We build for a large appliance brand that sells under its own name, and they want a robot vacuum that also wet-mops, with its charging dock. They would take 100,000 a year. It's for flats with hard floors and a few thin rugs. Every spring they reopen the price, and I expect to give up about 3% a year. So aim for 45 dollars packed, with dock and adapter, and don't tie us to anything only one supplier makes.

It has to run under furniture with 85 mm free and pass between chair legs 340 mm apart. Robot, dock and adapter should stay under 2.5 kg dry. Their leaflet will promise 200 mL of dust, 230 mL of water, 1.4 kPa of suction, 28 W and 100 minutes on a charge, back to full within 6 hours. It must clean right up to the skirting, cross rug edges and door strips of 4 mm, and not fall down stairs. It finds its own way back to the dock. People must be able to take the mop off without tools when they only want to vacuum.

A few things are fixed on their side. Their service benches test 14.8 V packs, so keep that voltage. They supply the approved adapter: 230 V in, 20 V and 0.8 A out, on an angled 5.5 x 2.1 mm plug. Their existing infrared remote sends at 38 kHz, and there's no app. It also has to pass IEC 60335-2-2, the household safety standard for vacuum cleaners.

# The design

## What the flat asks of it

A round body can turn on the spot between chair legs. I take a 150 mm radius and 80 mm height. The mass estimate is 1.99 kg for the dry robot, 2.25 kg with a full tank, and 0.22 kg for dock and adapter.

The load cases are:
- **Wheels:** about 5.4 N each with an empty tank, 8 N with a full one (estimates).
- **Caster:** about 6 N.
- **A 4 mm strip:** the 9 mm radius caster meets it at 56°, so it needs 1.5 x 6 = 9 N of push.
- **A bump at full speed:** ½ x 2.25 x 0.29² = 0.09 J.

## Four choices that set the layout

| Question | Chosen | Alternative | Why it loses |
|---|---|---|---|
| Finding the way | wheel encoders, bumper, infrared eyes | laser turret | about 20 mm on top makes 100 mm, over the 85 limit, and it is the dearest sensor |
| Picking up | plain mouth and two side brushes | driven roller brush | a 40 mm roller would stand 24 mm up into the bin's room, and needs a third gearmotor |
| Wetting the cloth | small metering pump | gravity wick | flow falls with the water level and goes on while docked |
| Pressing the mop | sprung floating plate | plate fixed under the tank | it could not rise over a 4 mm strip |

The wheels stand on the centre line of the round, 222 mm apart. The bin sits between them, the battery ahead with the main board above it, the fan behind and the pump at the bin's left. The tank closes the rear.

## Drive and suspension

A bought 12 V size 370 motor drives each wheel through three spur stages: 48/12 x 48/12 x 52/13 = 64:1. From 5,800 rpm the 62 mm wheel turns at 90 rpm, or 0.29 m/s.

- **Torque needed:** a tyre with 0.7 grip slips at 5.4 x 0.7 x 0.031 = 0.117 N m, or at 0.17 with a full tank.
- **Torque given:** 0.12 N m rated, level with the first on these estimates, and 0.4 N m at peak, which covers both. At about 75% gear efficiency the rated figure asks 2.5 mN m of the motor.
- **Last gear:** at peak its teeth carry 0.4 / 0.0156 = 26 N, about 22 MPa over 4.8 mm of face. The 13-tooth pinion that drives it is thinner at the root and governs; its stress and life are still to be worked out.
- **Bearing:** the full-tank load puts about 14 N on an 8 x 8 mm sintered bush, 0.2 MPa.

Acetal and PA6 alternate along the train, so no gear runs on its own material. Each gear case swings on a 3 mm pin and drops the wheel 17 mm. A spring of about 6 N, with levers of 39 and 54 mm, gives 4.3 N at the tyre, and the module's own weight adds about 0.6 N. On these estimates that stays just under 5.4 N, so the robot should rest on its upper stops and the mop keep its set height. At full drop the motor presses a switch that halts the drives.

## Air and dust

Air enters through a 15 x 72 mm mouth and passes a flap, a screen and an H11 filter to the fan. The 41 mm impeller at 24,000 rpm has a tip speed of 51.5 m/s, and the bought fan is rated at 1.5 kPa. Lifting the bin exposes the fan, so four bars cross its inlet and leave gaps of 5.4 mm at most. Keys stop the bin from going in turned round. The shut lid holds it down.

## Water and mop

Pushing the tank in drives a spigot through a duckbill valve. A shaft inside the tank, open 1.5 mm above its floor, lets the pump draw low. Four holes drip on the cloth, 15.5 mm behind its front edge.

The mop plate floats on two posts, 4.5 mm up and 2 mm down. Two springs, each squeezed 3.9 mm at 0.28 N/mm, press with 2.2 N. A 30° nose ramps over strips. The mop holder slides into a dry shelf of the tank's floor and clicks, so it comes off by hand.

A full tank takes load off the caster, and so do the dock's contacts, which push up at the front. A rear roller 1 mm off the floor catches the tail.

## Bumps, stairs and the way home

The bumper moves 3.5 mm, which takes 12 ms at full speed. Two sprung arms push it out, and each works a switch. The springs absorb only some 8 mJ, so a TPE strip standing 1.5 mm proud meets the furniture. Whether strip and stops take the rest without marks or damage is to be tested.

Three drop sensors look down. The front one is 26 mm ahead of the caster's contact, and the side ones are 55 mm ahead of the axle. Three infrared boards behind a window band read obstacles, the 38 kHz remote and the dock's three beams.

## Pieces and processes

At 100,000 a year nearly every plastic piece earns an injection mould. That asks for 0.6° of draft, walls near 2 mm and few slides.

| Pieces | Material | Process |
|---|---|---|
| Chassis, shell, lid, panel, bumper, skirt, wheel covers, hubs, case lids, mouth, battery door | ABS | moulded |
| Gear cases, pinion, second gear, bumper arms, caster fork, latch, mop holder, rear roller | acetal | moulded |
| First gear, output gear, caster roller | PA6 | moulded |
| Bin, cover, handle / screen | ABS / PP | moulded |
| Tank and its floor | PC | moulded, ultrasonically welded |
| Drip bar, spigot, mop plate | ABS | moulded |
| Tyres, rubber strip | TPE | moulded |
| Brush hubs | PP | moulded over nylon tufts |
| Bin flap, filler plug | silicone | pressed |
| Key disc, dock tower / dock base, cap | PC / ABS | moulded |
| Window band, label, cloth, seals, lip, fan mounts | PC, PET, fabric, foam, silicone, rubber | die cut |
| Charging pads / dock contacts | brass / phosphor bronze | stamped, nickel plated |
| Springs | spring steel; stainless at latch and mop | coiled |
| Caster stem | steel | cold headed, zinc plated |
| Boards | FR4 | etched, populated |

Bought parts include the motors, fan, pump, pack, filter, switches, bushes, pins, valve, magnets, light pipes and screws. Most screws are one 2.9 x 9.5 and one 2.2 x 6.5 size.

## Power and wiring

Four 18650 cells give 14.8 V and 3.4 Ah, 50.3 Wh. The controller pulses the 12 V motors. The pack and main switch have 10 A plugs. The charging pads and microswitches have plug series that fit no motor's socket. Leads cross above the water path, with a loop at each swinging motor. Silicone hoses of 2.5 x 4 mm join spigot, pump and drip bar.

## Building and servicing

1. Build the wheel arms. Fit pads, switches, drip bar, spigot, caster and mouth to the chassis.
2. Set in the arms, their pins and covers, and hook the springs.
3. Add drop sensors, brush drives, pump, fan, bumper arms and main board, then bin and tank.
4. Screw on the finished top from below, then the bumper and its skirt.
5. Fit battery, door and brushes.

The user reaches bin, filter, tank and mop without tools. The battery is behind two screws and each brush behind one.

## Check against the brief

- **Furniture, 85 mm:** met, 80 mm.
- **Chair legs, 340 mm:** met, 301.5 mm over the rubber strip; the soft bristles reach further and bend.
- **Mass, 2.5 kg:** met on the estimate, 2.21 kg.
- **Dust, 200 mL:** to be tested, 209 mL on paper. A body of 75 mm would leave about 195 mL in front of the screen, and the flap needs some of it to swing. The 5 mm more in deck, bin and filter add 5 mm x 48 cm² = 24 mL. Less some 10 mL for the flap's swing, 195 + 24 - 10 = 209 mL remain, to be measured on a sample.
- **Water, 230 mL:** to be tested, 247 mL on paper. In a body of 75 mm the tank would hold about 225 mL to the filler neck, of which some 10 mL stays below the pick-up. The same 5 mm add 5 mm x 65 cm² = 32 mL, so 225 + 32 - 10 = 247 mL can be drawn, which emptying a tank through the pump must confirm.
- **Suction, 1.4 kPa:** to be tested at the mouth; the fan has 0.1 kPa in hand.
- **28 W:** to be tested; fan, wheels, brushes, pump and electronics add up to about 25 W before losses.
- **100 minutes:** to be tested; 3.4 x 14.8 / 28 = 1.8 h, or 108 minutes on paper, and a pack must still be run flat at full power. Cheaper cells of 2.6 Ah would give 82 minutes, and reach 100 only at an average of 23 W, with the fan turned down.
- **Recharge, 6 hours:** to be tested; 3.4 / 0.75 = 4.5 h plus the final taper. The 0.75 A put 12.6 W into the pack, before the charger's losses, out of the adapter's 16; at 0.6 A it would be 5.7 h before the taper.
- **14.8 V, adapter:** met; 4 x 3.7 = 14.8 V, and the dock's 5.5 x 2.1 mm socket takes the 20 V plug.
- **Remote:** to be tested. The 38 kHz receivers look ahead and 46° to each side, none to the rear. If commands from behind get lost, a rear receiver must be added.
- **Skirting:** the brushes reach 17 mm past the side; pick-up to be tested.
- **4 mm strips and rug edges:** to be tested. The brushes' arms and screws sit high in their hubs, so the screw heads stand 4.2 mm off the floor; 0.5 mm lower they would catch on a strip by 0.3 mm. The mop can rise 4.5 mm, but the 9 N push exceeds the tyres' steady grip of about 7.5 N, so the small caster needs a running start. The controller therefore crosses open floor at full speed, where the robot carries ½ x 1.99 x 0.29² = 0.08 J. Lifting the caster takes 6 N x 4 mm = 0.024 J; the loss in the jolt and the wet mop's drag are still to be tested. From a standstill at a strip the sum predicts a stall, so the robot must back off a little and take a run. If that fails in the test, the caster needs a larger roller, in a new fork and well: one of 12 mm radius would ask 1.12 x 6 = 6.7 N, before the mop's drag.
- **Stairs:** to be tested. Nothing looks down at the rear, so the controller keeps reversing short, on floor just crossed. Leaving the dock takes 150 - 92 = 58 mm, as its base begins 92 mm ahead of the axle, and the manual tells people to stand the dock well away from stairs.
- **Return to dock:** to be tested.
- **Mop off by hand:** met; a finger frees the tank's latch, the tank slides out, a finger lifts the holder's catch, and the mop slides off over 24 mm.
- **IEC 60335-2-2:** to be tested.
- **45 dollars, 3% a year:** not costed. Steering without a laser, the plain mouth, brushed motors of common sizes and the few screw types serve it; the 3.4 Ah cells work against it. A priced parts list, packing included, has to settle both figures before release.
- **No sole supplier:** missed at the charger chip, a CN3704, which has one maker. The fan needs a second source too. Still to be worked out are a charging circuit round another maker's chip, with its place on the main board, and another maker's fan that fits the same seat; the model has neither.

The suspension's margin is also thin: 4.9 N of push against 5.4 N of load, without the spring's initial tension. Before release the wheel loads must be weighed and the spring set so that the push at the tyres stays below them.

The missing second sources hold up the release.

design.py (build123d, millimetres) builds the pieces and their assembly, and ends with product, the parts list, where each made piece names the folder of its shop programs. Its other words: bodies: what moves as one, the first standing still; joins: how the copies of a body hold; joints: a tree, each at 0 in the pose drawn; stops: copies that meet at the end of a range; couples: gears, screws, belts and cables; followers: pushed along until they touch; rolls: how it runs on the floor; springs: their two ends; cables: drawn only; order: each copy with the way it comes from, and how far; show: about six seconds of the product at work; along: threaded on before the wire is fixed; limbs: a latch, tab or flap that bends as part of its piece; yearly: how many are made in a year; spec: the ratings, loads, sizes and flows of such a product; drives: what moves each axis; tools: tool points with their payload. Part 1 of 3:

FILE: design.py
"""Robot vacuum and mop, 300 mm, with its dock. x points to the dock, y to the robot's left."""
import math

from build123d import *


ADD, CUT, KEEP = Mode.ADD, Mode.SUBTRACT, Mode.INTERSECT
SIDES = (1, -1)  # left, right
DRAFT = 0.6
WALL = 2
BOSS, PILOT, CLEAR, GRIP = 5.8, 2.3, 3.2, 8.4  # for 2.9 x 9.5 thread-forming screws
SMALL_BOSS, SMALL_PILOT, SMALL_CLEAR, SMALL_GRIP = 4.6, 1.7, 2.4, 6  # for 2.2 x 6.5
DEEP_PILOT = 13  # a deeper pilot hole is drafted
PC_PILOT = 2.5  # polycarbonate takes a wider pilot
DIRECTOR_W, DIRECTOR_H, FLASH_GAP, FLASH_H = 0.7, 0.35, 0.15, 1  # the ridge that melts in an ultrasonic weld, and the gap that its melt fills

# Body
R = 150
UNDER, FLOOR, SEAM_Z = 12, 14, 19.5  # the chassis: underside, floor, top of its rim
DECK_UNDER, DECK, RIM_TOP, TOP = 73, 75, 78, 80
RIM_ROUND, RIM_IN, FRONT_R = 4, 142, 143.5
TOP_R, TOP_UNDER = 138, 77.5
SHELL_END, BUMPER_END = -6, 2
LID_EDGE, PANEL_EDGE = 56.4, 57.3
KEY_X, KEY_D, KEY_PITCH = 99, 37, 18
NOTCH_R, NOTCH_DEPTH, DISH_X = 45, 2.5, -129  # for the finger that lifts the lid
HINGE_X, HINGE_Z, HINGE_Y, NECK_W, NECK_T, LID_OPEN = 72, 75, 60, 22, 4.5, 92.7
PIVOT_D, STRUT, PIVOT_END, SADDLE_END = 4.6, 1.5, NECK_W / 2 + 3.5, NECK_W / 2 + 5.5
MAGNET_X, MAGNET_D, MAGNET_T = -105, 8, 3
POST_TOP = 58
SHELL_POSTS = [(x, s * y) for x, y in ((-76, 112), (-5, 132), (110, 75)) for s in SIDES]
PANEL_POSTS = [(x, s * y) for x, y in ((62, HINGE_Y - SADDLE_END), (62, HINGE_Y + SADDLE_END), (116, 34)) for s in SIDES]
PANEL_POST_Z = 70

# Bumper
TRAVEL, BUMPER_WALL, BUMPER_UNDER = 3.5, 2.2, DECK + 0.6
BAND_END, BAND_Z, BAND_H, BAND_R, BAND_T = 18, 45.5, 21, 148.7, 1
STRIP_Z, STRIP_H, STRIP_R, STRIP_T = 26.5, 9, 149.1, 2.4
SKIRT_UNDER, SKIRT_TOP, SKIRT_IN = 9.7, 11.7, 138
SKIRT_ANGLES, SKIRT_SCREW_R, SKIRT_BOSS_TOP = (-74, -38, 38, 74), 145.3, 27
TONGUE_X, TONGUE_Y, TONGUE_END, JOURNAL = 124, 52, 9.5, 5.4
YAW = 1.6  # how far the bumper turns when it is hit from the side
HUB_RELIEF = 32  # across, about each brush's axis
RUNNER_Y, RUNNER_T, RUNNER_Z, RUNNER_RAMP = 5.3, 1.6, 6.8, 18  # beside the tongues' screws
ARM_X, ARM_Y, ARM_Z, ARM_L, ARM_W, ARM_H, ARM_TIP = 128, 20, 25, 45.2, 3, 4, 4
ARM_SPRING_X, ARM_SPRING_Y, ARM_SPRING_D = 111, 58, 5
BUMP_SWITCH = (118.4, 48, ARM_Z)
SWITCH_T, SWITCH_PITCH = 5.8, 6.5  # 13 x 6 subminiature microswitch

# Wheel modules. In the gear case, x runs from the axle to the motor and z outward from the motor's face. All
WHEEL_R, WHEEL_W, HUB_R, HUB_FLANGE, TREADS = 31, 16.4, 27, 1.2, 20
CASE_Y, CASE_TILT, CASE_H, CASE_FLOOR, LID_T, WHEEL_Z = 83, 12, 15.5, 1.8, 2, 20
FINE, COARSE, SHIFT, BACKLASH = 0.5, 0.6, 0.3, 0.12
PINION_Z, WHEEL_TEETH, LAST_PINION_Z, OUTPUT_Z = 12, 48, 13, 52
SECOND_X = COARSE * (LAST_PINION_Z + OUTPUT_Z) / 2
FIRST_X = SECOND_X + FINE * (PINION_Z + WHEEL_TEETH) / 2
MOTOR_X = FIRST_X + FINE * (PINION_Z + WHEEL_TEETH) / 2
LAYERS = (3, 6.6, 10.2)  # where each gear's wheel begins
CASE_BIG, CASE_SMALL, CASE_WALL = 18.6, 14.7, 1.8
PIVOT, PEG, LUG = (51, -21), (50, 19), (-21, 16)
CASE_SCREWS, EAR_R = [(8, 20.5), (34, -18.5), LUG], 3.2
MOTOR_D, MOTOR_L, MOTOR_HOLES = 24.4, 30.8, 17  # size 370 motor
BUSH_D, BUSH_OUT, BUSH_L, AXLE_FLATS, AXLE_STEP, AXLE_END = 8, 12, 8, 6, 24, 31
SPRING_Y, SPRING_END, SPRING_D, PEG_D = 93.5, -3.5, 6.5, 3.4
HOOD = (-36, 36, 66, 79, 107, 124)  # rear, front of the wheel room, front; inner side, outer side at the front and at the wheel
HOOD_TOP, HOOD_WALL = 61, 1.7
WHEEL_OPENING = [(-23, 81.5), (49, 81.5), (49, 103), (33.5, 103), (33.5, 121), (-33.5, 121), (-33.5, 101), (-23, 101)]
HOOD_SCREWS = [(-38, 92), (10, 77), (38, 112)]
DROP_SWITCH = (24.6, 68, 38.5)
PIN_D, PIN_L, PIN_Y = 3, 28, 77  # the arm's pivot pin, and its inner end

# Caster, brushes, fan and pump
CASTER_X, TRAIL, ROLLER_R, ROLLER_W, FORK_Z, FORK_TOP, STEM_TOP = 115, 5, 9, 12, 20, 28.5, 37
WELL_R, WELL_TOP = 15, 29
BRUSH_X, BRUSH_Y, BRUSH_REACH, TUFT_FAN = 85, 91, 76, 10
BRUSH_ARM, TUFT_Z, BRUSH_TOP, SQUARE = 27, 6.2, 11.3, 5
BRUSH_MOTOR_Y, BRUSH_EARS, EAR_Z = -29, [(0, 15.5), (15, -43.5), (-15, -43.5)], 22
FAN_X, FAN_Z, FAN_PORT, FAN_EARS, FAN_EAR_Z = -49.9, 43, 30, [(-81, 24), (-81, -24)], 30
IMPELLER_D, FAN_RPM, GUARD_PITCH = 41, 24000, 5.4  # 51.5 m/s at the tips gives 1.5 kPa
PUMP, PUMP_EARS, PORT_PITCH = (-56, 70, 22), [(6, 12.5), (43, 0)], 7
DRIP_X, DRIP_L, DRIP_BARB, DRIP_HOLES = -63, 108, 36, ((15, 1.2), (48, 1.6))

# Bin and mouth
BAY = (-47.8, 23, 56)  # rear, front, half width
BIN, BIN_Z, BIN_TOP, COVER_Z, BIN_WALL = (-48, 23.4, 52), 16, 67.6, 69, 1.8
GUIDE_XS = (BAY[0] + 10, BAY[1] - 18)  # the bay's ribs
BIN_KEY_X = BIN[0] + BIN[1] - GUIDE_XS[1]  # turned round, the bin lands with its keys on the front ribs
INLET, CHIMNEY_TOP = (1, 16, 36), 40
FILTER_W, FILTER_H, FILTER_T, FILTER_LAND, PLENUM, SCREEN_T = 97, 49, 14, 4.5, 5, 1.5
SEAL_T, COVER_SEAL_T, SQUEEZE = 3, 2, 0.3  # foam
HANDLE_X, HANDLE_Y, HANDLE_Z, HANDLE_T = 2, 30, 73.6, 4.4
MOUTH_SCREWS = [(8.5, 63), (8.5, -63)]
LIP_X, LIP_W, LIP_T, MOUTH_Z = -3.5, 88, 1.5, 6

# Tank and mop
TANK_R, TANK_Y, TANK_TOP, TANK_WALL = 149.8, 113, 65.5, 1.8
TANK_FRONT, TANK_NOTCH, SHELF_NOTCH = -88, (-112, 56, 6), (-94.5, 34, 3)  # rear, half width, radius; between the two the floor is a dry shelf
LABEL_ANGLE, LABEL_Z, LABEL_L, LABEL_H, LABEL_T = -153.5, 38.3, 102, 36, 0.2
POCKET_X, POCKET_Y, POCKET_Z, PAD_TOP = -120, 16.5, 45, 52
LATCH_POST_X, LATCH_POST_D, LATCH_POST_TOP, HOOK_X, HOOK_TOP, LATCH_TRAVEL = -127.5, 6.2, 62, -137, 68.2, 3.5
LATCH_WELL_D, LATCH_WELL_Z, SLEEVE_D, SLEEVE_Z, HOOK_RAMP = 12.6, 28.5, 10.2, 36, 20
FILLER, FILLER_D, FILLER_NECK, PULL_TAB = (-106, 84), 12, 6.8, 11.5
SPIGOT_Y, SPIGOT_Z = PUMP[1] + PORT_PITCH / 2, PUMP[2]
PICKUP_X, PICKUP_W, PICKUP_WALL, PICKUP_GAP = -93.5, 10.8, 1.2, 1.5  # the shaft round the outlet, and its gap over the tank's floor
MOP_R, MOP_FRONT, MOP_Y, MOP_NOTCH, CLOTH_T = 129, -47.5, 101, (-99, 10.5), 2.5  # the cloth
MOP_T, MOP_TOP, MOP_NOSE, MOP_NOSE_Y, MOP_HEEL, MOP_RAMP = 1.8, 7.5, -35, 76, 1.2, 30  # the plate
MOP_X, MOP_POST_Y, MOP_POST_D, MOP_LIFT, MOP_DROP = -100, 45, 6.2, UNDER - MOP_TOP, 2  # it floats on two posts
TAPE_W, TAPE_L, TAPE_T, TAPE_R, TAPE_ANGLE = 10, 46, 2, 120, 19  # hooks and loops together
HOLDER_Z, HOLDER_TOP, HOLDER_W, HOLDER_EAR, HOLDER_REAR, HOLDER_PIP = 12.4, 17.9, 9.6, 2.5, -107, (-100, 9)
TAIL_X, TAIL_R, TAIL_CLEAR = -132, 6, 1  # the rear roller

# Battery, contacts and boards
BATTERY_X, PACK, BATTERY_ROOF = 62, (68, 74, 20), 33
DOOR_SCREWS, PACK_PLUG = [(58, 45), (58, -45)], (-20, -8)
POWER_SWITCH = (-55, 114, 16)
VENTS = [(x, -114) for x in range(-66, -43, 4)]
PAD_X, PAD_Y, PAD_Z, PAD_L, PAD_W, PAD_T, PAD_SCREW = 114, 30, 9.2, 15, 12, 0.3, 12
PAD_BEND, LEAF_BEND, LOW_BOSS = 0.5, 3, 19
BOARD_T, MAIN_T = 1.2, 1.6
MAIN, MAIN_SIZE, MAIN_HOLES = (71, 0, 42), (82, 84), [(x, y) for x in (-28, 22) for y in (-26, 26)]
# The main board's sockets: x, y, turn, pins. JST PH, 2 A, but JST VH, 10 A, where the pack's whole current passes,
# and JST XH for the charging pads and JST ZH for the microswitches, so that their plugs fit no motor's socket
SERIES = {"battery": "VH", "switch": "VH", "charge": "XH", "left drop": "ZH", "right drop": "ZH", "left bump": "ZH", "right bump": "ZH"}
PITCHES = {"VH": 3.96, "XH": 2.5, "ZH": 1.5}
SOCKETS = {f"{side} {name}": (x, s * 38, 0, n) for side, s in (("left", 1), ("right", -1))
           for name, x, n in (("drop", -35.5, 2), ("wheel", -24, 6), ("cliff", -10.5, 4), ("brush", -1, 2), ("eye", 9.5, 5), ("bump", 20, 2))}
SOCKETS |= {"battery": (-35.5, -16, 90, 3), "fan": (-37, -2, 90, 4), "pump": (-37, 8, 90, 2), "switch": (-35.5, 17.5, 90, 2),
            "front cliff": (37, -22, 90, 4), "front eye": (37, -8, 90, 5), "keys": (37, 8, 90, 5), "charge": (37, 24, 90, 2)}
CLIFF_WIRES, EYE_WIRES, KEY_WIRES, DOCK_WIRES = (0, -11), (-6.5, 0), (-13, 14), {"supply": (-7, -23), "contacts": (-7, 22)}
CLIFFS, CLIFF_SIZE, CLIFF_EYE, CLIFF_HOLE = ((136, 0), (135, 66), (135, -66)), (7.4, 30), 2.7, (0, 11.5)
EYES, EYE_R, EYE_Z, EYE_SIZE, EYE_HOLES = (0, 46, -46), 128, 55, (18, 34), [(-5, 13), (-5, -13)]
KEY_BOARD_Z, KEY_SIZE, KEY_HOLES = 67, (34, 48), [(0, 20), (0, -20)]

# Dock
DOCK_X, DOCK_D, DOCK_W, DOCK_H = 174, 43, 121, 95
DOCK_LAMPS = [(0, 0), (0, -19)]
FOOT_T, BASE_TOP, BASE_FRONT = 0.8, 2.8, -82
JACK_Z, JACK_PLATE, JACK_Y, ELBOW = 14, (15, 23), -61, 9
DOCK_POSTS, DOCK_POST_TOP = [(0, 41), (0, -36)], 74
DOCK_BOARD, DOCK_BOARD_SIZE, DOCK_HOLES = (3, 0, 50), (24, 54), [(8, 14), (8, -14)]
PEDESTAL, PEDESTAL_TOP = (-16.8, 15, 18), 42  # front, rear, half width
BEAM_X, BEAM_PITCH, BEAM_SLIT, MASK_X = 9.5, 6, 2, -16.2  # the diodes' leads on the board, and the mask ahead of them
DOCK_FEET = [(x, s * y) for x, y in ((-68, 46), (12, 12)) for s in SIDES]
LEAF_X, LEAF_Z, LEAF_W, LEAF_T, LEAF_RAMP, LEAF_TIP, LEAF_FREE = -14, 7.6, 8, 0.5, 28, 11, 6


def slope(height):
    """How far a drafted wall leans over this height."""
    return abs(height) * math.tan(math.radians(DRAFT))


def turned_by(point, angle):
    c, s = math.cos(math.radians(angle)), math.sin(math.radians(angle))
    return point[0] * c - point[1] * s, point[0] * s + point[1] * c


def in_body(point):
    """x and z in the robot of a point of the gear case."""
    x, z = turned_by(point, CASE_TILT)
    return x, z + WHEEL_R


PIVOT_X, PIVOT_Z = in_body(PIVOT)
LUG_X, LUG_Z = in_body(LUG)
PEG_X, PEG_Z = in_body(PEG)
LUG_REACH = math.hypot(PIVOT_X - LUG_X, LUG_Z - PIVOT_Z)
DROP = round(math.degrees(math.asin((LUG_Z - PIVOT_Z) / LUG_REACH) + math.asin((PIVOT_Z - FLOOR - EAR_R) / LUG_REACH)), 1)
SKIRT_SCREWS = [turned_by((SKIRT_SCREW_R, 0), a) for a in SKIRT_ANGLES]


# Sketches and features that the pieces share

def rectangle(x0, x1, y0, y1, r=0):
    with BuildSketch() as sketch:
        with Locations(((x0 + x1) / 2, (y0 + y1) / 2)):
            if r:
                RectangleRounded(abs(x1 - x0), abs(y1 - y0), r)
            else:
                Rectangle(abs(x1 - x0), abs(y1 - y0))
    return sketch.sketch


def outline(corners):
    """A polygon; a corner's third figure is its radius."""
    with BuildSketch() as sketch:
        with BuildLine():
            Polyline(*[c[:2] for c in corners], close=True)
        make_face()
        for corner in corners:
            if len(corner) == 3:
                fillet(sketch.vertices().sort_by_distance((*corner[:2], 0))[0], corner[2])
    face = sketch.face()
    return face if face.normal_at().Z > 0 else -face


def slot(start, end, width):
    with BuildSketch() as sketch:
        SlotCenterPoint(((start[0] + end[0]) / 2, (start[1] + end[1]) / 2), end, width)
    return sketch.sketch


def belt(r0, r1, length):
    """Two circles, at the origin and at length along x, and the tangents between them."""
    angle = math.degrees(math.acos((r0 - r1) / length))
    (x0, y0), (x1, y1) = turned_by((r0, 0), angle), turned_by((r1, 0), angle)
    with BuildSketch() as sketch:
        with BuildLine():
            ThreePointArc((x0, y0), (-r0, 0), (x0, -y0))
            Line((x0, -y0), (length + x1, -y1))
            ThreePointArc((length + x1, -y1), (length + r1, 0), (length + x1, y1))
            Line((length + x1, y1), (x0, y0))
        make_face()
    return sketch.sketch


def straight(sketch, z0, z1, mode=ADD, plane=Plane.XY):
    extrude(plane.offset(z0) * sketch, amount=z1 - z0, dir=plane.z_dir, mode=mode)


def drafted(sketch, z0, z1, mode=ADD, draft=DRAFT):
    """The sketch lies at z0, and the feature narrows toward z1."""
    for prism in extrude(Pos(0, 0, z0) * sketch, amount=z1 - z0, dir=(0, 0, 1), mode=Mode.PRIVATE).solids():
        sides = [face for face in prism.faces() if abs(face.normal_at().Z) < 0.5]
        add(prism.draft(sides, Plane((0, 0, z0), z_dir=(0, 0, z1 - z0)), draft), mode=mode)


def revolved(corners, mode=ADD, at=(0, 0)):
    """A profile of (radius, z) about an upright axis."""
    revolve(Pos(*at) * (Plane.XZ * outline(corners)), Axis((*at, 0), (0, 0, 1)), mode=mode)


def pins(points, d, z0, z1, mode=ADD, plane=Plane.XY):
    with Locations(*[plane.location * Pos(*p, (z0 + z1) / 2) for p in points]):
        Cylinder(d / 2, abs(z1 - z0), mode=mode)


def posts(points, d, z0, z1, mode=ADD):
    """Drafted bosses or bores, d across at z1 and wider at z0."""
    radii = (d / 2 + slope(z1 - z0), d / 2)
    with Locations(*[(*p, (z0 + z1) / 2) for p in points]):
        Cone(*(radii if z1 > z0 else radii[::-1]), abs(z1 - z0), mode=mode)


def pilots(points, d, mouth, bottom, mode=CUT):
    """Drafted holes, d across at the mouth."""
    posts(points, d - 2 * slope(bottom - mouth), mouth, bottom, mode)


def screw_bosses(points, z0, z1, small=False, depth=None):
    """Bosses that rise from z0, with their pilot holes at z1."""
    depth = depth or max(SMALL_GRIP if small else GRIP, abs(z1 - z0) - 0.5)
    posts(points, SMALL_BOSS if small else BOSS, z0, z1)
    hole = pilots if depth > DEEP_PILOT else pins
    hole(points, SMALL_PILOT if small else PILOT, z1, z1 - math.copysign(depth, z1 - z0), CUT)


def on(place, points):
    """x and y of points of a part that stands at place."""
    return [tuple((place * Pos(*p)).position)[:2] for p in points]


def spot(place, point):
    return [round(v, 2) for v in (place * Pos(*point)).position]


ORIGIN = [(0, 0)]
FLIP = Rot(180, 0, 0)
ACROSS = Plane.XZ  # sketches in x and z; its normal points to -y
ALONG = Plane.YZ  # sketches in y and z; its normal points to +x


# Places of the units

def case_place(side):
    return Pos(0, side * CASE_Y, WHEEL_R) * Rot(0, -CASE_TILT, 0) * Rot(-side * 90, 0, 0)


def switch_place(at, side):
    """The lever faces forward, with its tip outboard."""
    return Location(Plane((at[0], side * at[1], at[2]), x_dir=(0, side, 0), z_dir=(0, 0, -side)))


def brush_drive_place(side):
    return Pos(BRUSH_X, side * BRUSH_Y, FLOOR) * Rot(0, 0, 90 - side * 90)


CLIFF_PLACES = [Rot(0, 0, a) * Pos(r, 0, LOW_BOSS) for r, a in CLIFFS]
EYE_PLACES = [Rot(0, 0, a) * Pos(EYE_R, 0, EYE_Z) * FLIP for a in EYES]
KEY_PLACE = Pos(KEY_X, 0, KEY_BOARD_Z - BOARD_T)
MAIN_PLACE = Pos(*MAIN)
DOCK = Pos(DOCK_X, 0, 0)
DOCK_BOARD_PLACE = DOCK * Pos(*DOCK_BOARD)
FAN_PLACE = Pos(FAN_X, 0, FAN_Z) * Rot(0, -90, 0)
PAD_SCREWS = [(PAD_X + dx, s * PAD_Y) for s in SIDES for dx in (-PAD_SCREW, PAD_SCREW)]
BRUSH_SCREWS = [p for s in SIDES for p in on(brush_drive_place(s), BRUSH_EARS)]
CLIFF_SCREWS = [p for place in CLIFF_PLACES for p in on(place, [CLIFF_HOLE])]
EYE_SCREWS = [p for place in EYE_PLACES for p in on(place, EYE_HOLES)]
TONGUES = [(TONGUE_X, s * TONGUE_Y) for s in SIDES]
ARM_PIVOTS = [(ARM_X, s * ARM_Y) for s in SIDES]
PUMP_SCREWS = on(Pos(*PUMP), PUMP_EARS)
LEAF_SCREWS = [(LEAF_X, s * PAD_Y) for s in SIDES]
MOP_POSTS = [(MOP_X, s * MOP_POST_Y) for s in SIDES]
FRONT_TAPES = [Pos(MOP_FRONT - TAPE_W / 2, (k - 1.5) * (TAPE_L + 0.2)) for k in range(4)]
REAR_TAPES = [Rot(0, 0, s * TAPE_ANGLE) * Pos(-TAPE_R, 0) for s in SIDES]


# The outside

def make_upper_shell():
    waist, inner = R - slope(RIM_TOP - SEAM_Z), FRONT_R - slope(DECK - SEAM_Z)
    with BuildPart() as shell:
        revolved([(0, SEAM_Z), (R, SEAM_Z), (waist, RIM_TOP, RIM_ROUND), (RIM_IN + 0.7, RIM_TOP), (RIM_IN + 0.3, RIM_TOP - 0.4), (RIM_IN, DECK), (0, DECK)])
        drafted(rectangle(-2 * R, SHELL_END, -2 * R, 2 * R), SEAM_Z, TOP, KEEP)
        revolved([(0, SEAM_Z), (FRONT_R, SEAM_Z), (inner, DECK), (0, DECK)])
        with BuildPart(mode=CUT):
            revolved([(0, SEAM_Z), (R - WALL, SEAM_Z), (waist - WALL, RIM_TOP - WALL - 1.4), (waist - WALL - 1.4, RIM_TOP - WALL), (RIM_IN + WALL, RIM_TOP - WALL), (RIM_IN + 1.4, DECK_UNDER), (0, DECK_UNDER)])
            drafted(rectangle(-2 * R, SHELL_END - WALL, -2 * R, 2 * R), SEAM_Z, TOP, KEEP)
            revolved([(0, SEAM_Z), (FRONT_R - WALL, SEAM_Z), (inner - WALL, DECK_UNDER), (0, DECK_UNDER)])
        drafted(rectangle(-2 * R, TANK_FRONT, -TANK_Y - 0.5, TANK_Y + 0.5), SEAM_Z, TANK_TOP + 0.5, CUT)  # tank opening
        drafted(rectangle(26, 2 * R, -R, R), SEAM_Z, 60, CUT)  # open behind the bumper
        straight(rectangle(BAY[0] - 0.6, BAY[1] + 0.6, -BAY[2] - 0.6, BAY[2] + 0.6, 4), DECK_UNDER, DECK, CUT)  # bin opening
        revolved([(0, DECK_UNDER), (12, DECK_UNDER), (7.6, DECK_UNDER - 3), (0, DECK_UNDER - 3)], at=(DISH_X, 0))
        drafted(rectangle(HOOK_X - 2.1, HOOK_X - 0.25, -14, 14), DECK_UNDER, TANK_TOP + 0.5)  # catch for the tank's latch
        revolved([(0, DECK), (11.4, DECK), (7, DECK - 3), (0, DECK - 3)], CUT, at=(DISH_X, 0))  # finger dish
        for s in SIDES:  # hinge saddles between ribs
            y = s * HINGE_Y
            straight(rectangle(HINGE_X - 4.2, HINGE_X + 5.5, y - SADDLE_END, y + SADDLE_END), DECK_UNDER - 2.4, DECK_UNDER)
            for rib in (y - SADDLE_END, y + SADDLE_END):
                drafted(rectangle(40, 88, rib - 0.8, rib + 0.8), DECK_UNDER, DECK_UNDER - 4.5)
            straight(rectangle(LID_EDGE - NECK_T - 1.2, HINGE_X + 3.6, y - NECK_W / 2 - 0.3, y + NECK_W / 2 + 0.3), DECK_UNDER - 3, DECK, CUT)
            pins([(HINGE_X, HINGE_Z)], PIVOT_D + 0.2, -y - PIVOT_END - 0.4, -y + PIVOT_END + 0.4, CUT, ACROSS)
        pins([(MAGNET_X, 0)], MAGNET_D + 3, DECK_UNDER - 2.5, DECK_UNDER)
        pins([(MAGNET_X, 0)], MAGNET_D + 0.1, DECK - MAGNET_T, DECK, CUT)
        with BuildPart():  # ribs under the deck
            for y in (-76, 76):
                drafted(rectangle(-96, -42, y - 0.6, y + 0.6), DECK_UNDER, DECK_UNDER - 4)
            drafted(rectangle(-96.6, -95.4, -100, 100), DECK_UNDER, DECK_UNDER - 4)
            drafted(rectangle(41.4, 42.6, -30, 30), DECK_UNDER, DECK_UNDER - 4)
        posts(PANEL_POSTS, 9.4, DECK_UNDER, PANEL_POST_Z - WALL)
        posts(PANEL_POSTS, BOSS + 0.4, DECK, PANEL_POST_Z, CUT)
        pins(PANEL_POSTS, CLEAR, PANEL_POST_Z - WALL, PANEL_POST_Z, CUT)
        pins([(KEY_X, 0)], KEY_D - 6, DECK_UNDER, DECK, CUT)
        screw_bosses(SHELL_POSTS, DECK_UNDER, POST_TOP)
        screw_bosses(EYE_SCREWS, DECK_UNDER, EYE_Z, small=True)
        screw_bosses(on(KEY_PLACE, KEY_HOLES), DECK_UNDER, KEY_BOARD_Z, small=True, depth=6.4)
    return shell.part


def top_disc():
    """The flat top with its skirt, of which lid and front panel are the two parts."""
    revolved([(0, TOP_UNDER), (TOP_R - 1.8, TOP_UNDER), (TOP_R - 1.6, DECK + 0.5), (TOP_R, DECK + 0.5), (TOP_R - 0.1, TOP, 1), (0, TOP)])


def goose_neck():
    """Seen from the side, about the hinge's axis."""
    inner = HINGE_X - LID_EDGE
    outer = inner + NECK_T
    with BuildSketch() as sketch:
        Circle(outer)
        Circle(inner, mode=CUT)
        add(rectangle(-2 * inner, 0, -2 * inner, 0), mode=KEEP)
        add(rectangle(-outer, -inner, 0, TOP_UNDER - HINGE_Z))
        add(outline([(-STRUT, 0), (-STRUT - 0.3, -inner - 1), (0, -outer), (2.7, -outer), (3, 0)]))  # this strut stops on the front panel
    return sketch.sketch


def neck_section(y):
    """Seen from the front: the neck narrows downward by 3 degrees a side, for the mould's shut-off."""
    half, low, lean = NECK_W / 2, HINGE_Z - 21, 1.1
    return outline([(y - half, TOP), (y - half, HINGE_Z), (y - half + lean, low), (y + half - lean, low), (y + half, HINGE_Z), (y + half, TOP)])


def make_lid():
    with BuildPart() as lid:
        top_disc()
        straight(rectangle(LID_EDGE, R, -R, R), DECK, TOP, CUT)
        posts([(-TOP_R - NOTCH_R + NOTCH_DEPTH, 0)], 2 * NOTCH_R, TOP, DECK, CUT)  # finger notch
        pins([(MAGNET_X, 0)], MAGNET_D + 3, DECK, TOP_UNDER)
        pins([(MAGNET_X, 0)], MAGNET_D + 0.1, DECK, DECK + MAGNET_T + 0.1, CUT)
        for s in SIDES:  # stiffening ribs, goose necks and their pivots
            y = s * HINGE_Y
            straight(rectangle(-110, LID_EDGE - NECK_T, y - 0.7, y + 0.7), DECK + 0.5, TOP_UNDER)
            root = [(LID_EDGE, TOP_UNDER), (LID_EDGE, DECK + 0.5), (LID_EDGE - NECK_T - 2, DECK + 0.5), (LID_EDGE - 60, TOP_UNDER)]
            straight(outline(root), -y - SADDLE_END, -y + SADDLE_END, plane=ACROSS)
            pins([(HINGE_X, HINGE_Z)], PIVOT_D, -y - PIVOT_END, -y + PIVOT_END, plane=ACROSS)
            straight(neck_section(y), HINGE_X - PIVOT_D, HINGE_X - STRUT, CUT, ALONG)
            with BuildPart():
                straight(Pos(HINGE_X, HINGE_Z) * goose_neck(), -y - NECK_W, -y + NECK_W, plane=ACROSS)
                straight(neck_section(y), 0, R, KEEP, ALONG)
    return lid.part


def make_front_panel():
    """Its underside keeps the lid's pivots in their saddles."""
    with BuildPart() as panel:
        top_disc()
        straight(outline([(-R, DECK), (PANEL_EDGE, DECK), (PANEL_EDGE, TOP - 0.4), (PANEL_EDGE + 0.4, TOP), (-R, TOP)]), -R, R, CUT, ACROSS)
        pins([(KEY_X, 0)], KEY_D + 0.5, TOP_UNDER, TOP, CUT)
        posts(PANEL_POSTS, BOSS, TOP_UNDER, PANEL_POST_Z)
        pilots(PANEL_POSTS, PILOT, PANEL_POST_Z, PANEL_POST_Z + GRIP)
    return panel.part


def make_key_disc():
    """Two touch keys lie under it."""
    r, h = KEY_D / 2, TOP - DECK
    with BuildPart() as disc:
        revolved([(0, h - WALL), (r - WALL, h - WALL), (r - WALL + 0.1, 0), (r + 1.6, 0), (r + 1.55, TOP_UNDER - DECK), (r + 0.05, TOP_UNDER - DECK), (r, h, 0.4), (0, h)])
    return disc.part


def recess(z, height, radius):
    """The seat of a band with round ends, cut into the bumper from outside."""
    with BuildPart() as cutter:
        straight(slot((BAND_END + height / 2, z), (2 * R, z), height + 0.6), -2 * R, 2 * R, plane=ACROSS)
        pins(ORIGIN, 2 * radius, 0, TOP, CUT)
    add(cutter.part, mode=CUT)


APERTURE_FRONT, APERTURE_SIDE, APERTURE_Z = 45, (62, 112), (39, 54)


def apertures(mode):
    straight(rectangle(-APERTURE_FRONT, APERTURE_FRONT, *APERTURE_Z, 3), 0, R, mode, ALONG)
    straight(rectangle(*APERTURE_SIDE, *APERTURE_Z, 3), -R, R, mode, ACROSS)


def make_bumper():
    waist = R - slope(RIM_TOP - SEAM_Z)
    inside = [(waist - BUMPER_WALL - 1, BUMPER_UNDER), (waist - BUMPER_WALL, BUMPER_UNDER - 1), (R - BUMPER_WALL, SEAM_Z)]
    with BuildPart() as bumper:
        revolved([(R, SEAM_Z), (waist, RIM_TOP, RIM_ROUND), (RIM_IN + 0.6, RIM_TOP), (RIM_IN + 0.2, RIM_TOP - 0.4), (RIM_IN, BUMPER_UNDER), *inside])
        drafted(rectangle(BUMPER_END, 2 * R, -2 * R, 2 * R), SEAM_Z, TOP, KEEP)
        for angle in SKIRT_ANGLES:
            drafted(Rot(0, 0, angle) * rectangle(SKIRT_SCREW_R - 2.4, R - 1.4, -2.5, 2.5, 1), SKIRT_BOSS_TOP, SEAM_Z)
        pins(SKIRT_SCREWS, SMALL_PILOT, SEAM_Z, SEAM_Z + SMALL_GRIP, CUT)
        drafted(rectangle(FRONT_R - slope(DECK - SEAM_Z) + TRAVEL + 0.05, R - 1.5, -2, 2), BUMPER_UNDER, 61)  # upper stop
        recess(BAND_Z, BAND_H, BAND_R)
        recess(STRIP_Z, STRIP_H, STRIP_R)
        apertures(CUT)
    return bumper.part


def band_angle(height):
    """From the front to the centre of a band's round end."""
    return math.degrees(math.acos((BAND_END + height / 2) / R))


def band(radius, thickness, height):
    """A strip with round ends, bent about z."""
    angle = band_angle(height)
    with BuildPart() as strip:
        revolve(Rot(0, 0, -angle) * (Plane.XZ * rectangle(radius - 5, radius + 5, -height / 2, height / 2)), Axis.Z, 2 * angle)
        for s in SIDES:
            pins(ORIGIN, height, radius - 5, radius + 5, plane=ALONG.rotated((0, 0, s * angle)))
        revolved([(radius, -height), (radius + thickness, -height), (radius + thickness, height), (radius, height)], KEEP)
    return strip.part


def make_window_band():
    return band(BAND_R, BAND_T, BAND_H)


def make_rubber_strip():
    with BuildPart() as strip:
        straight(slot((BAND_END + STRIP_H / 2, 0), (2 * R, 0), STRIP_H), -2 * R, 2 * R, plane=ACROSS)
        revolved([(STRIP_R, -STRIP_H), (STRIP_R + STRIP_T, -STRIP_H), (STRIP_R + STRIP_T, STRIP_H), (STRIP_R, STRIP_H)], KEEP)
    return strip.part


def make_bumper_skirt():
    with BuildPart() as skirt:
        revolved([(R, SEAM_Z), (R - 0.1, 13.2), (R - 5.5, SKIRT_UNDER), (SKIRT_IN, SKIRT_UNDER), (SKIRT_IN, SKIRT_TOP), (R - 6, SKIRT_TOP), (R - 2.3, FLOOR), (R - 2.2, SEAM_Z)])
        drafted(rectangle(BUMPER_END, 2 * R, -2 * R, 2 * R), SEAM_Z, SKIRT_UNDER, KEEP)
        for x, y in TONGUES:  # the slots guide and stop the bumper
            straight(rectangle(x - 9, x + 9, y - 6.6, y + 6.6, 1), SKIRT_UNDER, SKIRT_TOP)
            straight(slot((x + 0.15, y), (x + TRAVEL - 0.15, y), JOURNAL + 0.3), SKIRT_UNDER, SKIRT_TOP, CUT)
        with BuildPart():  # runners lift the tongues' screws over a sill
            toe = TONGUE_X + 4
            side = outline([(TONGUE_X - 8.5, SKIRT_UNDER), (TONGUE_X - 3.5, RUNNER_Z), (toe, RUNNER_Z), (toe + (SKIRT_UNDER - RUNNER_Z) / math.tan(math.radians(RUNNER_RAMP)), SKIRT_UNDER)])
            for y in (y + s * RUNNER_Y for _, y in TONGUES for s in SIDES):
                drafted(rectangle(0, R, y - RUNNER_T / 2, y + RUNNER_T / 2), SKIRT_UNDER, RUNNER_Z)
            straight(side, -R, R, KEEP, ACROSS)
            revolved([(0, RUNNER_Z), (R - 10, RUNNER_Z), (R - 5.7, SKIRT_UNDER), (0, SKIRT_UNDER)], KEEP)
        for r, angle in CLIFFS:  # the drop sensors see the floor wherever the bumper is pushed
            straight(Rot(0, 0, angle) * rectangle(r - 6, R - 7, -11, 11, 2), SKIRT_UNDER, SKIRT_TOP, CUT)
        pins([(BRUSH_X, s * BRUSH_Y) for s in SIDES], HUB_RELIEF, SKIRT_UNDER, SKIRT_TOP, CUT)  # clears the brushes' hubs when the bumper turns
        with BuildPart():
            posts(SKIRT_SCREWS, 7.4, SKIRT_TOP, SEAM_Z)
            revolved([(0, SKIRT_TOP), (R - 4, SKIRT_TOP), (R - 0.6, FLOOR), (R - 0.6, SEAM_Z), (0, SEAM_Z)], KEEP)
        straight(rectangle(R - 5, R + 1, -7, 7), SEAM_Z - 0.6, SEAM_Z, CUT)  # room for the scar of the bumper's gate
        posts(SKIRT_SCREWS, 4.7, SKIRT_UNDER, SEAM_Z - 1.5, CUT)
        pins(SKIRT_SCREWS, SMALL_CLEAR, SEAM_Z - 1.5, SEAM_Z, CUT)
    return skirt.part


def tank_outline(inset=0, notch=TANK_NOTCH):
    with BuildSketch() as sketch:
        Circle(TANK_R - inset)
        add(rectangle(-2 * R, TANK_FRONT - inset, inset - TANK_Y, TANK_Y - inset, 3), mode=KEEP)
        add(rectangle(notch[0] - inset, 0, -notch[1] - inset, notch[1] + inset, notch[2] + inset), mode=CUT)
        fillet([v for v in sketch.vertices() if abs(v.X - TANK_FRONT + inset) < 0.01 and abs(v.Y) < TANK_Y - 20], 3)
    return sketch.sketch


TANK_Z = FLOOR + WALL
LATCH_POST = [(LATCH_POST_X, 0)]
TAIL_Z = TAIL_R + TAIL_CLEAR


def filler_recess(grow=0):
    """Takes the plug's flange, its tab and a finger nail."""
    with BuildSketch() as sketch:
        with Locations(FILLER):
            Circle(9.3 + grow)
        add(slot(FILLER, (FILLER[0], FILLER[1] - PULL_TAB - 3), 9 + 2 * grow))
    return sketch.sketch


def pickup_outline(grow=0):
    return slot((PICKUP_X, SPIGOT_Y), (TANK_FRONT, SPIGOT_Y), PICKUP_W + 2 * grow)


def make_water_tank():
    roof, foot = TANK_TOP - TANK_WALL, TANK_Z + PICKUP_GAP
    with BuildPart() as tank:
        drafted(tank_outline(), TANK_Z, TANK_TOP)
        with BuildPart(mode=CUT):
            drafted(tank_outline(TANK_WALL), TANK_Z, roof)
            drafted(rectangle(-2 * R, POCKET_X + TANK_WALL, -POCKET_Y - TANK_WALL, POCKET_Y + TANK_WALL, 3), TANK_TOP, POCKET_Z - TANK_WALL, CUT)
            with BuildPart(mode=CUT):  # pick-up shaft: shut by the roof and open below, so that the pump draws from the floor
                drafted(pickup_outline(PICKUP_WALL + slope(roof - foot)), roof, foot)
                drafted(pickup_outline(), foot, roof, CUT)
        drafted(rectangle(-2 * R, POCKET_X, -POCKET_Y, POCKET_Y, 1.5), TANK_TOP, POCKET_Z, CUT)  # the latch's pocket
        posts(LATCH_POST, LATCH_WELL_D + 2 * TANK_WALL, POCKET_Z - TANK_WALL, LATCH_WELL_Z - TANK_WALL)  # a well for the latch's sleeve and spring
        posts(LATCH_POST, LATCH_WELL_D, POCKET_Z, LATCH_WELL_Z, CUT)
        posts(LATCH_POST, LATCH_POST_D, LATCH_WELL_Z, LATCH_POST_TOP)
        pilots(LATCH_POST, PC_PILOT, LATCH_POST_TOP, LATCH_POST_TOP - 10.2)
        posts(LATCH_POST, 3, LATCH_WELL_Z - TANK_WALL, LATCH_POST_TOP - 12, CUT)
        straight(filler_recess(TANK_WALL), roof - 2, roof)
        posts([FILLER], FILLER_D + 3, roof, TANK_TOP - FILLER_NECK)
        straight(filler_recess(), TANK_TOP - 2, TANK_TOP, CUT)
        pins([FILLER], FILLER_D, TANK_TOP - FILLER_NECK, TANK_TOP, CUT)
        pins([(SPIGOT_Y, SPIGOT_Z)], 8, TANK_FRONT - 3, TANK_FRONT, CUT, ALONG)  # outlet
    return tank.part


def tank_floor():
    """The mop's holder slides into the two slots of its dry shelf."""
    with BuildPart() as floor:
        straight(tank_outline(notch=SHELF_NOTCH), FLOOR, TANK_Z)
        straight(tank_outline(TANK_WALL + FLASH_GAP) - tank_outline(TANK_WALL + 1.35), TANK_Z, TANK_Z + 1.2)  # tongue that locates the weld
        for _, y in MOP_POSTS:
            half, mouth = HOLDER_W / 2 + 0.2, TANK_FRONT - 1
            side = [(TANK_FRONT + 1, half + 1.2), (mouth, half), (HOLDER_REAR, half)]
            straight(outline([(x, y + dy) for x, dy in side] + [(x, y - dy) for x, dy in side[::-1]]), FLOOR, TANK_Z, CUT)
        pins([HOLDER_PIP], 3.4, FLOOR, TANK_Z, CUT)
        with BuildPart():  # the rear roller's cheeks, ramped for sills
            for s in SIDES:
                drafted(rectangle(-R, SHELF_NOTCH[0], s * CHEEK, s * (CHEEK + 2.4)), FLOOR, 0)
            straight(outline([(SHELF_NOTCH[0] - 1.5, FLOOR), (TAIL_X, TAIL_CLEAR + 1.2, 4), (TAIL_X - 5, TAIL_Z - 1, 3), (TAIL_X - 11, FLOOR)]), -R, R, KEEP, ACROSS)
        pins([(TAIL_X, TAIL_Z)], AXLE_BORE, -WELL_R, WELL_R, CUT, ACROSS)
    return floor.part


def make_tank_floor():
    """As welded: the melt fills the gap between the tongue and the tank's wall."""
    with BuildPart() as floor:
        add(tank_floor())
        straight(tank_outline(TANK_WALL) - tank_outline(TANK_WALL + 2 * FLASH_GAP), TANK_Z, TANK_Z + FLASH_H)
    return floor.part


def tank_floor_as_moulded():
    """An energy director runs under the middle of the tank's wall."""
    with BuildPart() as floor:
        add(tank_floor())
        drafted(tank_outline((TANK_WALL - DIRECTOR_W) / 2) - tank_outline((TANK_WALL + DIRECTOR_W) / 2), TANK_Z, TANK_Z + DIRECTOR_H, draft=40)
    return floor.part


def make_rear_roller():
    """Runs just clear of the floor, and catches the robot when the dock's contacts or a full tank tip it back"""
    w = ROLLER_W / 2
    half = [(TAIL_R - 0.3, w), (4.3, w), (4.2, 0.8), (2.6, 0.8), (2.5, w), (1, w)]
    with BuildPart() as roller:
        revolved([(TAIL_R, 0), *half, *((r, -z) for r, z in half[::-1])])
    return roller.part


def make_tank_latch():
    """Its sleeve is 26 long, so that a finger on the pad's edge doesn't cock it."""
    half, toe = POCKET_Y - 0.5, HOOK_X + 0.8 + (HOOK_TOP - TANK_TOP) / math.tan(math.radians(HOOK_RAMP))
    with BuildPart() as latch:
        straight(rectangle(-R, HOOK_X + 1.8, -half, half), PAD_TOP - WALL, PAD_TOP)  # finger pad
        for s in SIDES:
            drafted(rectangle(-R, HOOK_X + 1.8, s * half, s * (half - 1.6)), PAD_TOP, TANK_TOP - 0.5)
            straight(rectangle(-R + 5, HOOK_X + 1.8, s * half, s * (half - 1.6)), POCKET_Z + LATCH_TRAVEL, PAD_TOP - WALL)
        revolved([(0, 0), (TANK_R - 1, 0), (TANK_R - 1, PAD_TOP), (TANK_R - 1.4, TOP), (0, TOP)], KEEP)
        drafted(rectangle(HOOK_X, HOOK_X + 1.8, -half, half), PAD_TOP, TANK_TOP - 0.5)
        for s in SIDES:  # hooks with a lead-in
            drafted(rectangle(HOOK_X, toe, s * 7.5, s * 9.7), PAD_TOP, HOOK_TOP)
        straight(outline([(HOOK_X + 0.8, HOOK_TOP), (toe, TANK_TOP), (toe, HOOK_TOP)]), -11, 11, CUT, ACROSS)
        straight(rectangle(HOOK_X + 1, LATCH_POST_X, -4, 4), PAD_TOP, PAD_TOP + WALL)  # guide sleeve on a web and a rib
        drafted(rectangle(HOOK_X + 1, LATCH_POST_X, -0.8, 0.8), PAD_TOP, LATCH_POST_TOP - 0.5)
        r = SLEEVE_D / 2
        revolved([(0, SLEEVE_Z), (r - slope(PAD_TOP - SLEEVE_Z), SLEEVE_Z), (r, PAD_TOP), (r - slope(LATCH_POST_TOP - PAD_TOP), LATCH_POST_TOP), (0, LATCH_POST_TOP)], at=LATCH_POST[0])
        posts(LATCH_POST, LATCH_POST_D + 0.35, SLEEVE_Z, LATCH_POST_TOP, CUT)
    return latch.part


def make_brush_hub():
    low, seat = TUFT_Z - 1.7, BRUSH_TOP - 4.3
    with BuildPart() as hub:
        revolved([(0, low + 1.5), (4.2, low + 1.5), (4.4, low), (10, low), (10, TUFT_Z + 1.7), (9.9, BRUSH_TOP), (8.5, BRUSH_TOP), (8.4, seat), (4.9, seat), (4.8, BRUSH_TOP), (0, BRUSH_TOP)])
        with PolarLocations(0, 3):
            add(extrude(Plane.XY.offset(low) * rectangle(9, BRUSH_ARM, -2.3, 2.3, 0.8), amount=3.4, mode=Mode.PRIVATE))
            add(extrude(Plane.XY.offset(TUFT_Z - 0.6) * tuft_root(), amount=1.2, mode=Mode.PRIVATE), mode=CUT)
        straight(rectangle(-SQUARE / 2 - 0.05, SQUARE / 2 + 0.05, -SQUARE / 2 - 0.05, SQUARE / 2 + 0.05), seat, BRUSH_TOP, CUT)
        pins(ORIGIN, SMALL_CLEAR, low, seat, CUT)
    return hub.part


def tuft_root():
    return rectangle(BRUSH_ARM - 8, BRUSH_ARM + 2.5, -1.2, 1.2)


def make_bristle_tuft():
    start, strands = BRUSH_ARM + 2, 7
    fall = TUFT_Z - 0.55
    length = math.hypot(BRUSH_REACH - start, fall)
    corners = [(0, -1.15)]
    for k in range(strands):
        y = TUFT_FAN * (k / strands - 0.5)
        corners += [(length, y), (length, y + 1), (length / 3, (y + 1.2) / 2)]
    with BuildPart() as tuft:
        straight(tuft_root(), TUFT_Z - 0.6, TUFT_Z + 0.6)
        straight(outline(corners[:-1] + [(0, 1.15)]), -0.5, 0.5, plane=Plane((start, 0, TUFT_Z), x_dir=(BRUSH_REACH - start, 0, -fall), z_dir=(fall, 0, BRUSH_REACH - start)))
    return tuft.part


def stadium(inset=0):
    return slot((0, -(DOCK_W - DOCK_D) / 2), (0, (DOCK_W - DOCK_D) / 2), DOCK_D - 2 * inset)


SHOULDER, CAP_UNDER, SHOULDER_DRAFT = DOCK_H - 10, DOCK_H - WALL, 6
PIPE_Z, PIPE_L = CAP_UNDER - 2.5, 41
CAP_INSET = slope(SHOULDER - BASE_TOP) + (CAP_UNDER - SHOULDER) * math.tan(math.radians(SHOULDER_DRAFT))


def tower_notches(mode):
    half = JACK_PLATE[0] / 2 + 0.3
    drafted(rectangle(-half, half, -DOCK_W, -DOCK_W / 2 + 8), BASE_TOP, JACK_PLATE[1] + 0.2, mode)
    for x, y in LEAF_SCREWS:
        drafted(rectangle(-DOCK_D, 0, y - LEAF_W / 2 - 0.6, y + LEAF_W / 2 + 0.6), BASE_TOP, LEAF_Z + 1, mode)


def make_dock_tower():
    with BuildPart() as tower:
        for inset, mode in ((0, ADD), (WALL, CUT)):
            drafted(stadium(inset), BASE_TOP, SHOULDER, mode)
            drafted(stadium(inset + slope(SHOULDER - BASE_TOP)), SHOULDER, CAP_UNDER, mode, SHOULDER_DRAFT)
        tower_notches(CUT)
    return tower.part


def make_dock_cap():
    with BuildPart() as cap:
        straight(stadium(CAP_INSET), CAP_UNDER, DOCK_H)
        fillet(cap.faces().sort_by(Axis.Z)[-1].edges(), 0.8)
        straight(stadium(CAP_INSET + WALL + 0.15) - stadium(CAP_INSET + WALL + 1.35), CAP_UNDER - 2, CAP_UNDER)
        screw_bosses(DOCK_POSTS, CAP_UNDER, DOCK_POST_TOP)
        pins(DOCK_LAMPS, 5.6, PIPE_Z, CAP_UNDER)
        pins(DOCK_LAMPS, 3.1, PIPE_Z, DOCK_H, CUT)
        with Locations(*[(*p, DOCK_H - 0.4) for p in DOCK_LAMPS]):
            Cone(1.55, 2.6, 0.8, mode=CUT)
    return cap.part


def make_dock_base():
    board_posts = on(Pos(*DOCK_BOARD), DOCK_HOLES)
    with BuildPart() as base:
        with BuildSketch() as plan:
            add(stadium())
            add(outline([(0, -DOCK_W / 2), (0, DOCK_W / 2), (BASE_FRONT, DOCK_W / 2, 14), (BASE_FRONT, -DOCK_W / 2, 14)]))
            add(rectangle(-JACK_PLATE[0] / 2, JACK_PLATE[0] / 2, JACK_Y, JACK_Y + 6))
            add(slot((CASTER_X - DOCK_X, 0), (2 * BASE_FRONT, 0), 2 * WELL_R + 4), mode=CUT)  # the caster runs in here
        straight(plan.sketch, FOOT_T, BASE_TOP, ADD)
        drafted(rectangle(-JACK_PLATE[0] / 2, JACK_PLATE[0] / 2, JACK_Y, JACK_Y + 3), BASE_TOP, JACK_PLATE[1])
        straight(rectangle(-6, 6, JACK_Z - 7.5, JACK_Z + 7.5, 0.8), -JACK_Y - 1, -JACK_Y, CUT, ACROSS)
        pins([(0, JACK_Z)], 8.2, -JACK_Y - 4, -JACK_Y, CUT, ACROSS)
        straight((stadium(WALL + 0.15) - stadium(WALL + 1.35)) & (rectangle(-DOCK_D, DOCK_D, -20, 20) + rectangle(-DOCK_D, DOCK_D, 48, DOCK_W)), BASE_TOP, BASE_TOP + 2)
        posts(DOCK_POSTS, 9.4, BASE_TOP, DOCK_POST_TOP)
        posts(DOCK_POSTS, 6.4, FOOT_T, DOCK_POST_TOP - WALL, CUT)
        pins(DOCK_POSTS, CLEAR, DOCK_POST_TOP - WALL, DOCK_POST_TOP, CUT)
        front, rear, half = PEDESTAL  # it holds the beams level with the robot's receivers
        drafted(rectangle(front, rear, -half, half, 3), BASE_TOP, PEDESTAL_TOP)
        drafted(rectangle(front + 1.8, rear - 1.8, 1.8 - half, half - 1.8, 1.2), FOOT_T, PEDESTAL_TOP - WALL, CUT)
        screw_bosses(board_posts, PEDESTAL_TOP, DOCK_BOARD[2], small=True)
        for s in SIDES:  # the mask leaves the middle beam a slit, and ends each side beam parallel to the centre line
            drafted(rectangle(MASK_X + 0.5, DOCK_BOARD[0] + BEAM_X - 2, s * (BEAM_PITCH / 2 - 0.7), s * (BEAM_PITCH / 2 + 0.7)), PEDESTAL_TOP, DOCK_BOARD[2])
            drafted(rectangle(MASK_X, MASK_X + 1.6, s * BEAM_SLIT / 2, s * BEAM_PITCH), PEDESTAL_TOP, DOCK_BOARD[2] + 3)
        for x, y in LEAF_SCREWS:
            screw_bosses([(x, y)], BASE_TOP, LEAF_Z, small=True, depth=LEAF_Z - FOOT_T)
            drafted(rectangle(-DOCK_D / 2, -DOCK_D / 2 + WALL, y - LEAF_W / 2 - 0.3, y + LEAF_W / 2 + 0.3), BASE_TOP, LEAF_Z)
    return base.part

def make_dc_plug():
    """5.5 x 2.1 angled plug; its barrel points to -z."""
    with BuildPart() as plug:
        pins(ORIGIN, 5.4, -9, 0)
        pins(ORIGIN, 2.2, -9, -1, CUT)
        revolved([(0, 0), (4.6, 0), (4.6, ELBOW + 2.5, 1.5), (0, ELBOW + 2.5)])
        ribs = [corner for k in range(4) for x in [15 + 2.4 * k] for corner in ((x, 3.9 - 0.2 * k), (x, 2.6), (x + 0.9, 2.6), (x + 0.9, 3.7 - 0.2 * k))]
        revolve(Pos(0, 0, ELBOW - 2) * outline([(0, 0), (0, 4.2), *ribs, (25, 3), (25, 0)]), Axis((0, 0, ELBOW - 2), (1, 0, 0)))
    return plug.part


LABEL_R = TANK_R - slope(LABEL_Z - TANK_Z) + 0.02


def make_tank_label():
    """Left blank. It lies round z, with its middle on +x."""
    with BuildPart() as label:
        revolved([(LABEL_R, -LABEL_H), (LABEL_R + LABEL_T, -LABEL_H), (LABEL_R + LABEL_T, LABEL_H), (LABEL_R, LABEL_H)])
        half = LABEL_R * math.sin(LABEL_L / 2 / LABEL_R)
        straight(rectangle(-half, half, -LABEL_H / 2, LABEL_H / 2, 3), 0, 2 * R, KEEP, ALONG)
    return label.part


# The chassis and what closes it below

FLOOR_RIBS = [(-85, -44, 97, 98.3), (-85, -44, 57, 58.3), (24, 48, 57, 58.3), (-92.5, -70, 12, 13.3)]
BULKHEAD_TOP, BAY_TOP, LUG_T, LUG_TOP = 63, DECK_UNDER - 0.3, 2.6, 25
LUG_YS = (CASE_Y - 0.3 - LUG_T, CASE_Y + CASE_H + LID_T + 0.3)  # where the two saddles begin


def tank_bay(grow=0):
    """What the tank takes from the chassis, seen from above."""
    x, y = TANK_FRONT + 1.5 + grow, TANK_Y + 0.5 + grow
    notch_x, notch_y = SHELF_NOTCH[0] + 0.6 + grow, SHELF_NOTCH[1] - 0.6 - grow
    half = [(-2 * R, y), (x, y, 2 + grow), (x, notch_y, 2 + grow), (notch_x, notch_y, 4 - grow)]
    return outline(half + [(c[0], -c[1], *c[2:]) for c in half[::-1]])


def battery_bay(grow=0):
    return rectangle(BATTERY_X - PACK[0] / 2 - 0.8 - grow, BATTERY_X + PACK[0] / 2 + 0.8 + grow, -PACK[1] / 2 - 0.8 - grow, PACK[1] / 2 + 0.8 + grow, 1.5 + grow)


def switch_pocket(grow=0):
    x, y, _ = POWER_SWITCH
    return rectangle(x - 11.3 - grow, x + 11.3 + grow, y - 8.3 - grow, y + 8.3 + grow, 1 + grow)


def switch_seat(x, y, z):
    """A pedestal with two pins for a microswitch."""
    top = z - SWITCH_T / 2
    drafted(rectangle(x - 1.4, x + 1.4, y - 5.5, y + 5.5), FLOOR, top)
    drafted(rectangle(x - 4.5, x, y - 1, y + 1), FLOOR, top)
    pins([(x, y + d * SWITCH_PITCH / 2) for d in SIDES], 1.9, top, top + SWITCH_T - 0.3)


def chassis_floor():
    """The floor with its rim, the tank's bulkhead and the plain openings."""
    step = SHELL_END - WALL - 0.3
    with BuildPart() as floor:
        revolved([(0, UNDER), (R - 4, UNDER), (R - 0.4, FLOOR), (R - 0.5, SEAM_Z), (R - WALL - 0.2, SEAM_Z), (R - WALL - 0.25, SEAM_Z + 2), (R - 3.4, SEAM_Z + 2), (R - 3.5, FLOOR), (0, FLOOR)])
        straight(rectangle(-2 * R, step, -2 * R, 2 * R), UNDER, TOP, KEEP)
        with BuildPart():
            revolved([(0, UNDER), (FRONT_R - 3.5, UNDER), (FRONT_R, FLOOR), (FRONT_R - 0.1, SEAM_Z), (FRONT_R - WALL, SEAM_Z), (FRONT_R - WALL - 0.1, FLOOR), (0, FLOOR)])
            straight(rectangle(step, 2 * R, -2 * R, 2 * R), UNDER, TOP, KEEP)
        with BuildPart():
            revolved([(FRONT_R - WALL, UNDER), (R - 4, UNDER), (R - 0.4, FLOOR), (R - 0.5, SEAM_Z), (FRONT_R - WALL + 0.1, SEAM_Z), (FRONT_R - WALL, FLOOR)])
            straight(outline([(SHELL_END - 2.6, UNDER), (SHELL_END, UNDER), (SHELL_END, FLOOR), (SHELL_END - 0.1, SEAM_Z), (SHELL_END - 2.5, SEAM_Z), (SHELL_END - 2.6, FLOOR)]), -R, R, KEEP, ACROSS)
        with BuildPart():
            drafted(tank_bay(2.4), FLOOR, BULKHEAD_TOP)
            revolved([(0, FLOOR), (R - 2.6, FLOOR), (R - 3.1, BULKHEAD_TOP), (0, BULKHEAD_TOP)], KEEP)
        drafted(tank_bay(slope(BULKHEAD_TOP - FLOOR)), BULKHEAD_TOP, FLOOR, CUT)
        straight(tank_bay() & rectangle(-2 * R, 0, -MOP_Y - 2, MOP_Y + 2), UNDER, FLOOR, CUT)  # leaves a ledge at each side
        pins([(SPIGOT_Y, SPIGOT_Z)], 5, TANK_FRONT, TANK_FRONT + 5, CUT, ALONG)
        for x, y in SKIRT_SCREWS:  # room for the bumper's bosses as it goes back, or turns about its far tongue
            back, inward = (math.radians(YAW + 0.2) * arm for arm in (abs(y) + TONGUE_Y, TONGUE_X - x))
            middle = y - math.copysign(inward / 2, y)
            drafted(slot((x - back, middle), (x + 6, middle), 8.6 + inward), SEAM_Z, UNDER, CUT)
        with BuildSketch() as openings:
            add(rectangle(*INLET[:2], -INLET[2], INLET[2], 4))
            add([slot((x, y - 9), (x, y + 9), 2.2) for x, y in VENTS])
            for s in SIDES:
                add(outline([(x, s * y, 1.5) for x, y in WHEEL_OPENING]))
                add(rectangle(PAD_X - PAD_L / 2 - 0.3, PAD_X + PAD_L / 2 + 0.3, s * PAD_Y - PAD_W / 2 - 0.3, s * PAD_Y + PAD_W / 2 + 0.3))
                for x, y, d in ((BRUSH_X, BRUSH_Y, 12.3), *((*p, CLEAR) for p in HOOD_SCREWS), *((DRIP_X, *hole) for hole in DRIP_HOLES)):
                    with Locations((x, s * y)):
                        Circle(d / 2)
        straight(openings.sketch, UNDER, FLOOR, CUT)
    return floor.part


def chassis_bays():
    """Bin bay, battery bay, caster well and the main switch's pocket."""
    rear, front, half = BAY
    grow, port = slope(BAY_TOP - FLOOR), FAN_PORT / 2 + 5
    with BuildPart() as bays:
        drafted(rectangle(rear - 2.4, front + 2.4, -half - 2.4, half + 2.4, 6), FLOOR, BAY_TOP)
        drafted(rectangle(rear - grow, front + grow, -half - grow, half + grow, 4), BAY_TOP, FLOOR, CUT)
        straight(outline([(-port - 0.4, BAY_TOP), (-port, FAN_Z - port, port - 1), (port, FAN_Z - port, port - 1), (port + 0.4, BAY_TOP)]), rear - 3, rear + 1, CUT, ALONG)
        for x in GUIDE_XS:  # ribs that guide the bin
            for s in SIDES:
                drafted(rectangle(x - 1.1, x + 1.1, s * (BIN[2] - 0.25), s * (half + 1.5)), FLOOR, BAY_TOP - 3)
        drafted(battery_bay(1.8), FLOOR, BATTERY_ROOF + WALL)
        for x0, x1, y, top in ((front + 1.2, front + 4.2, PACK[1] / 2 + 2.4, BATTERY_ROOF + WALL), (CASTER_X - WELL_R - 2.5, CASTER_X - WELL_R + 3, 9, WELL_TOP + 1)):  # webs between the bays
            drafted(rectangle(x0, x1, -y, y), FLOOR, top)
        straight(rectangle(BATTERY_X + PACK_PLUG[0] - 3, BATTERY_X + PACK_PLUG[1] + 12, -8, 8, 3), BATTERY_ROOF, BATTERY_ROOF + WALL, CUT)  # the pack draws its slack lead out through here
        screw_bosses(on(MAIN_PLACE, MAIN_HOLES), BATTERY_ROOF + WALL, MAIN[2], small=True)
        revolved([(0, FLOOR), (WELL_R + 1.9, FLOOR), (WELL_R + 1.7, WELL_TOP + WALL), (3.9, WELL_TOP + WALL), (3.8, STEM_TOP), (0, STEM_TOP)], at=(CASTER_X, 0))
        x, y, z = POWER_SWITCH
        drafted(switch_pocket(1.8), FLOOR, z + WALL)
        straight(rectangle(x - 9.6, x + 9.6, y - 6.45, y + 6.45), z, z + WALL, CUT)
    return bays.part
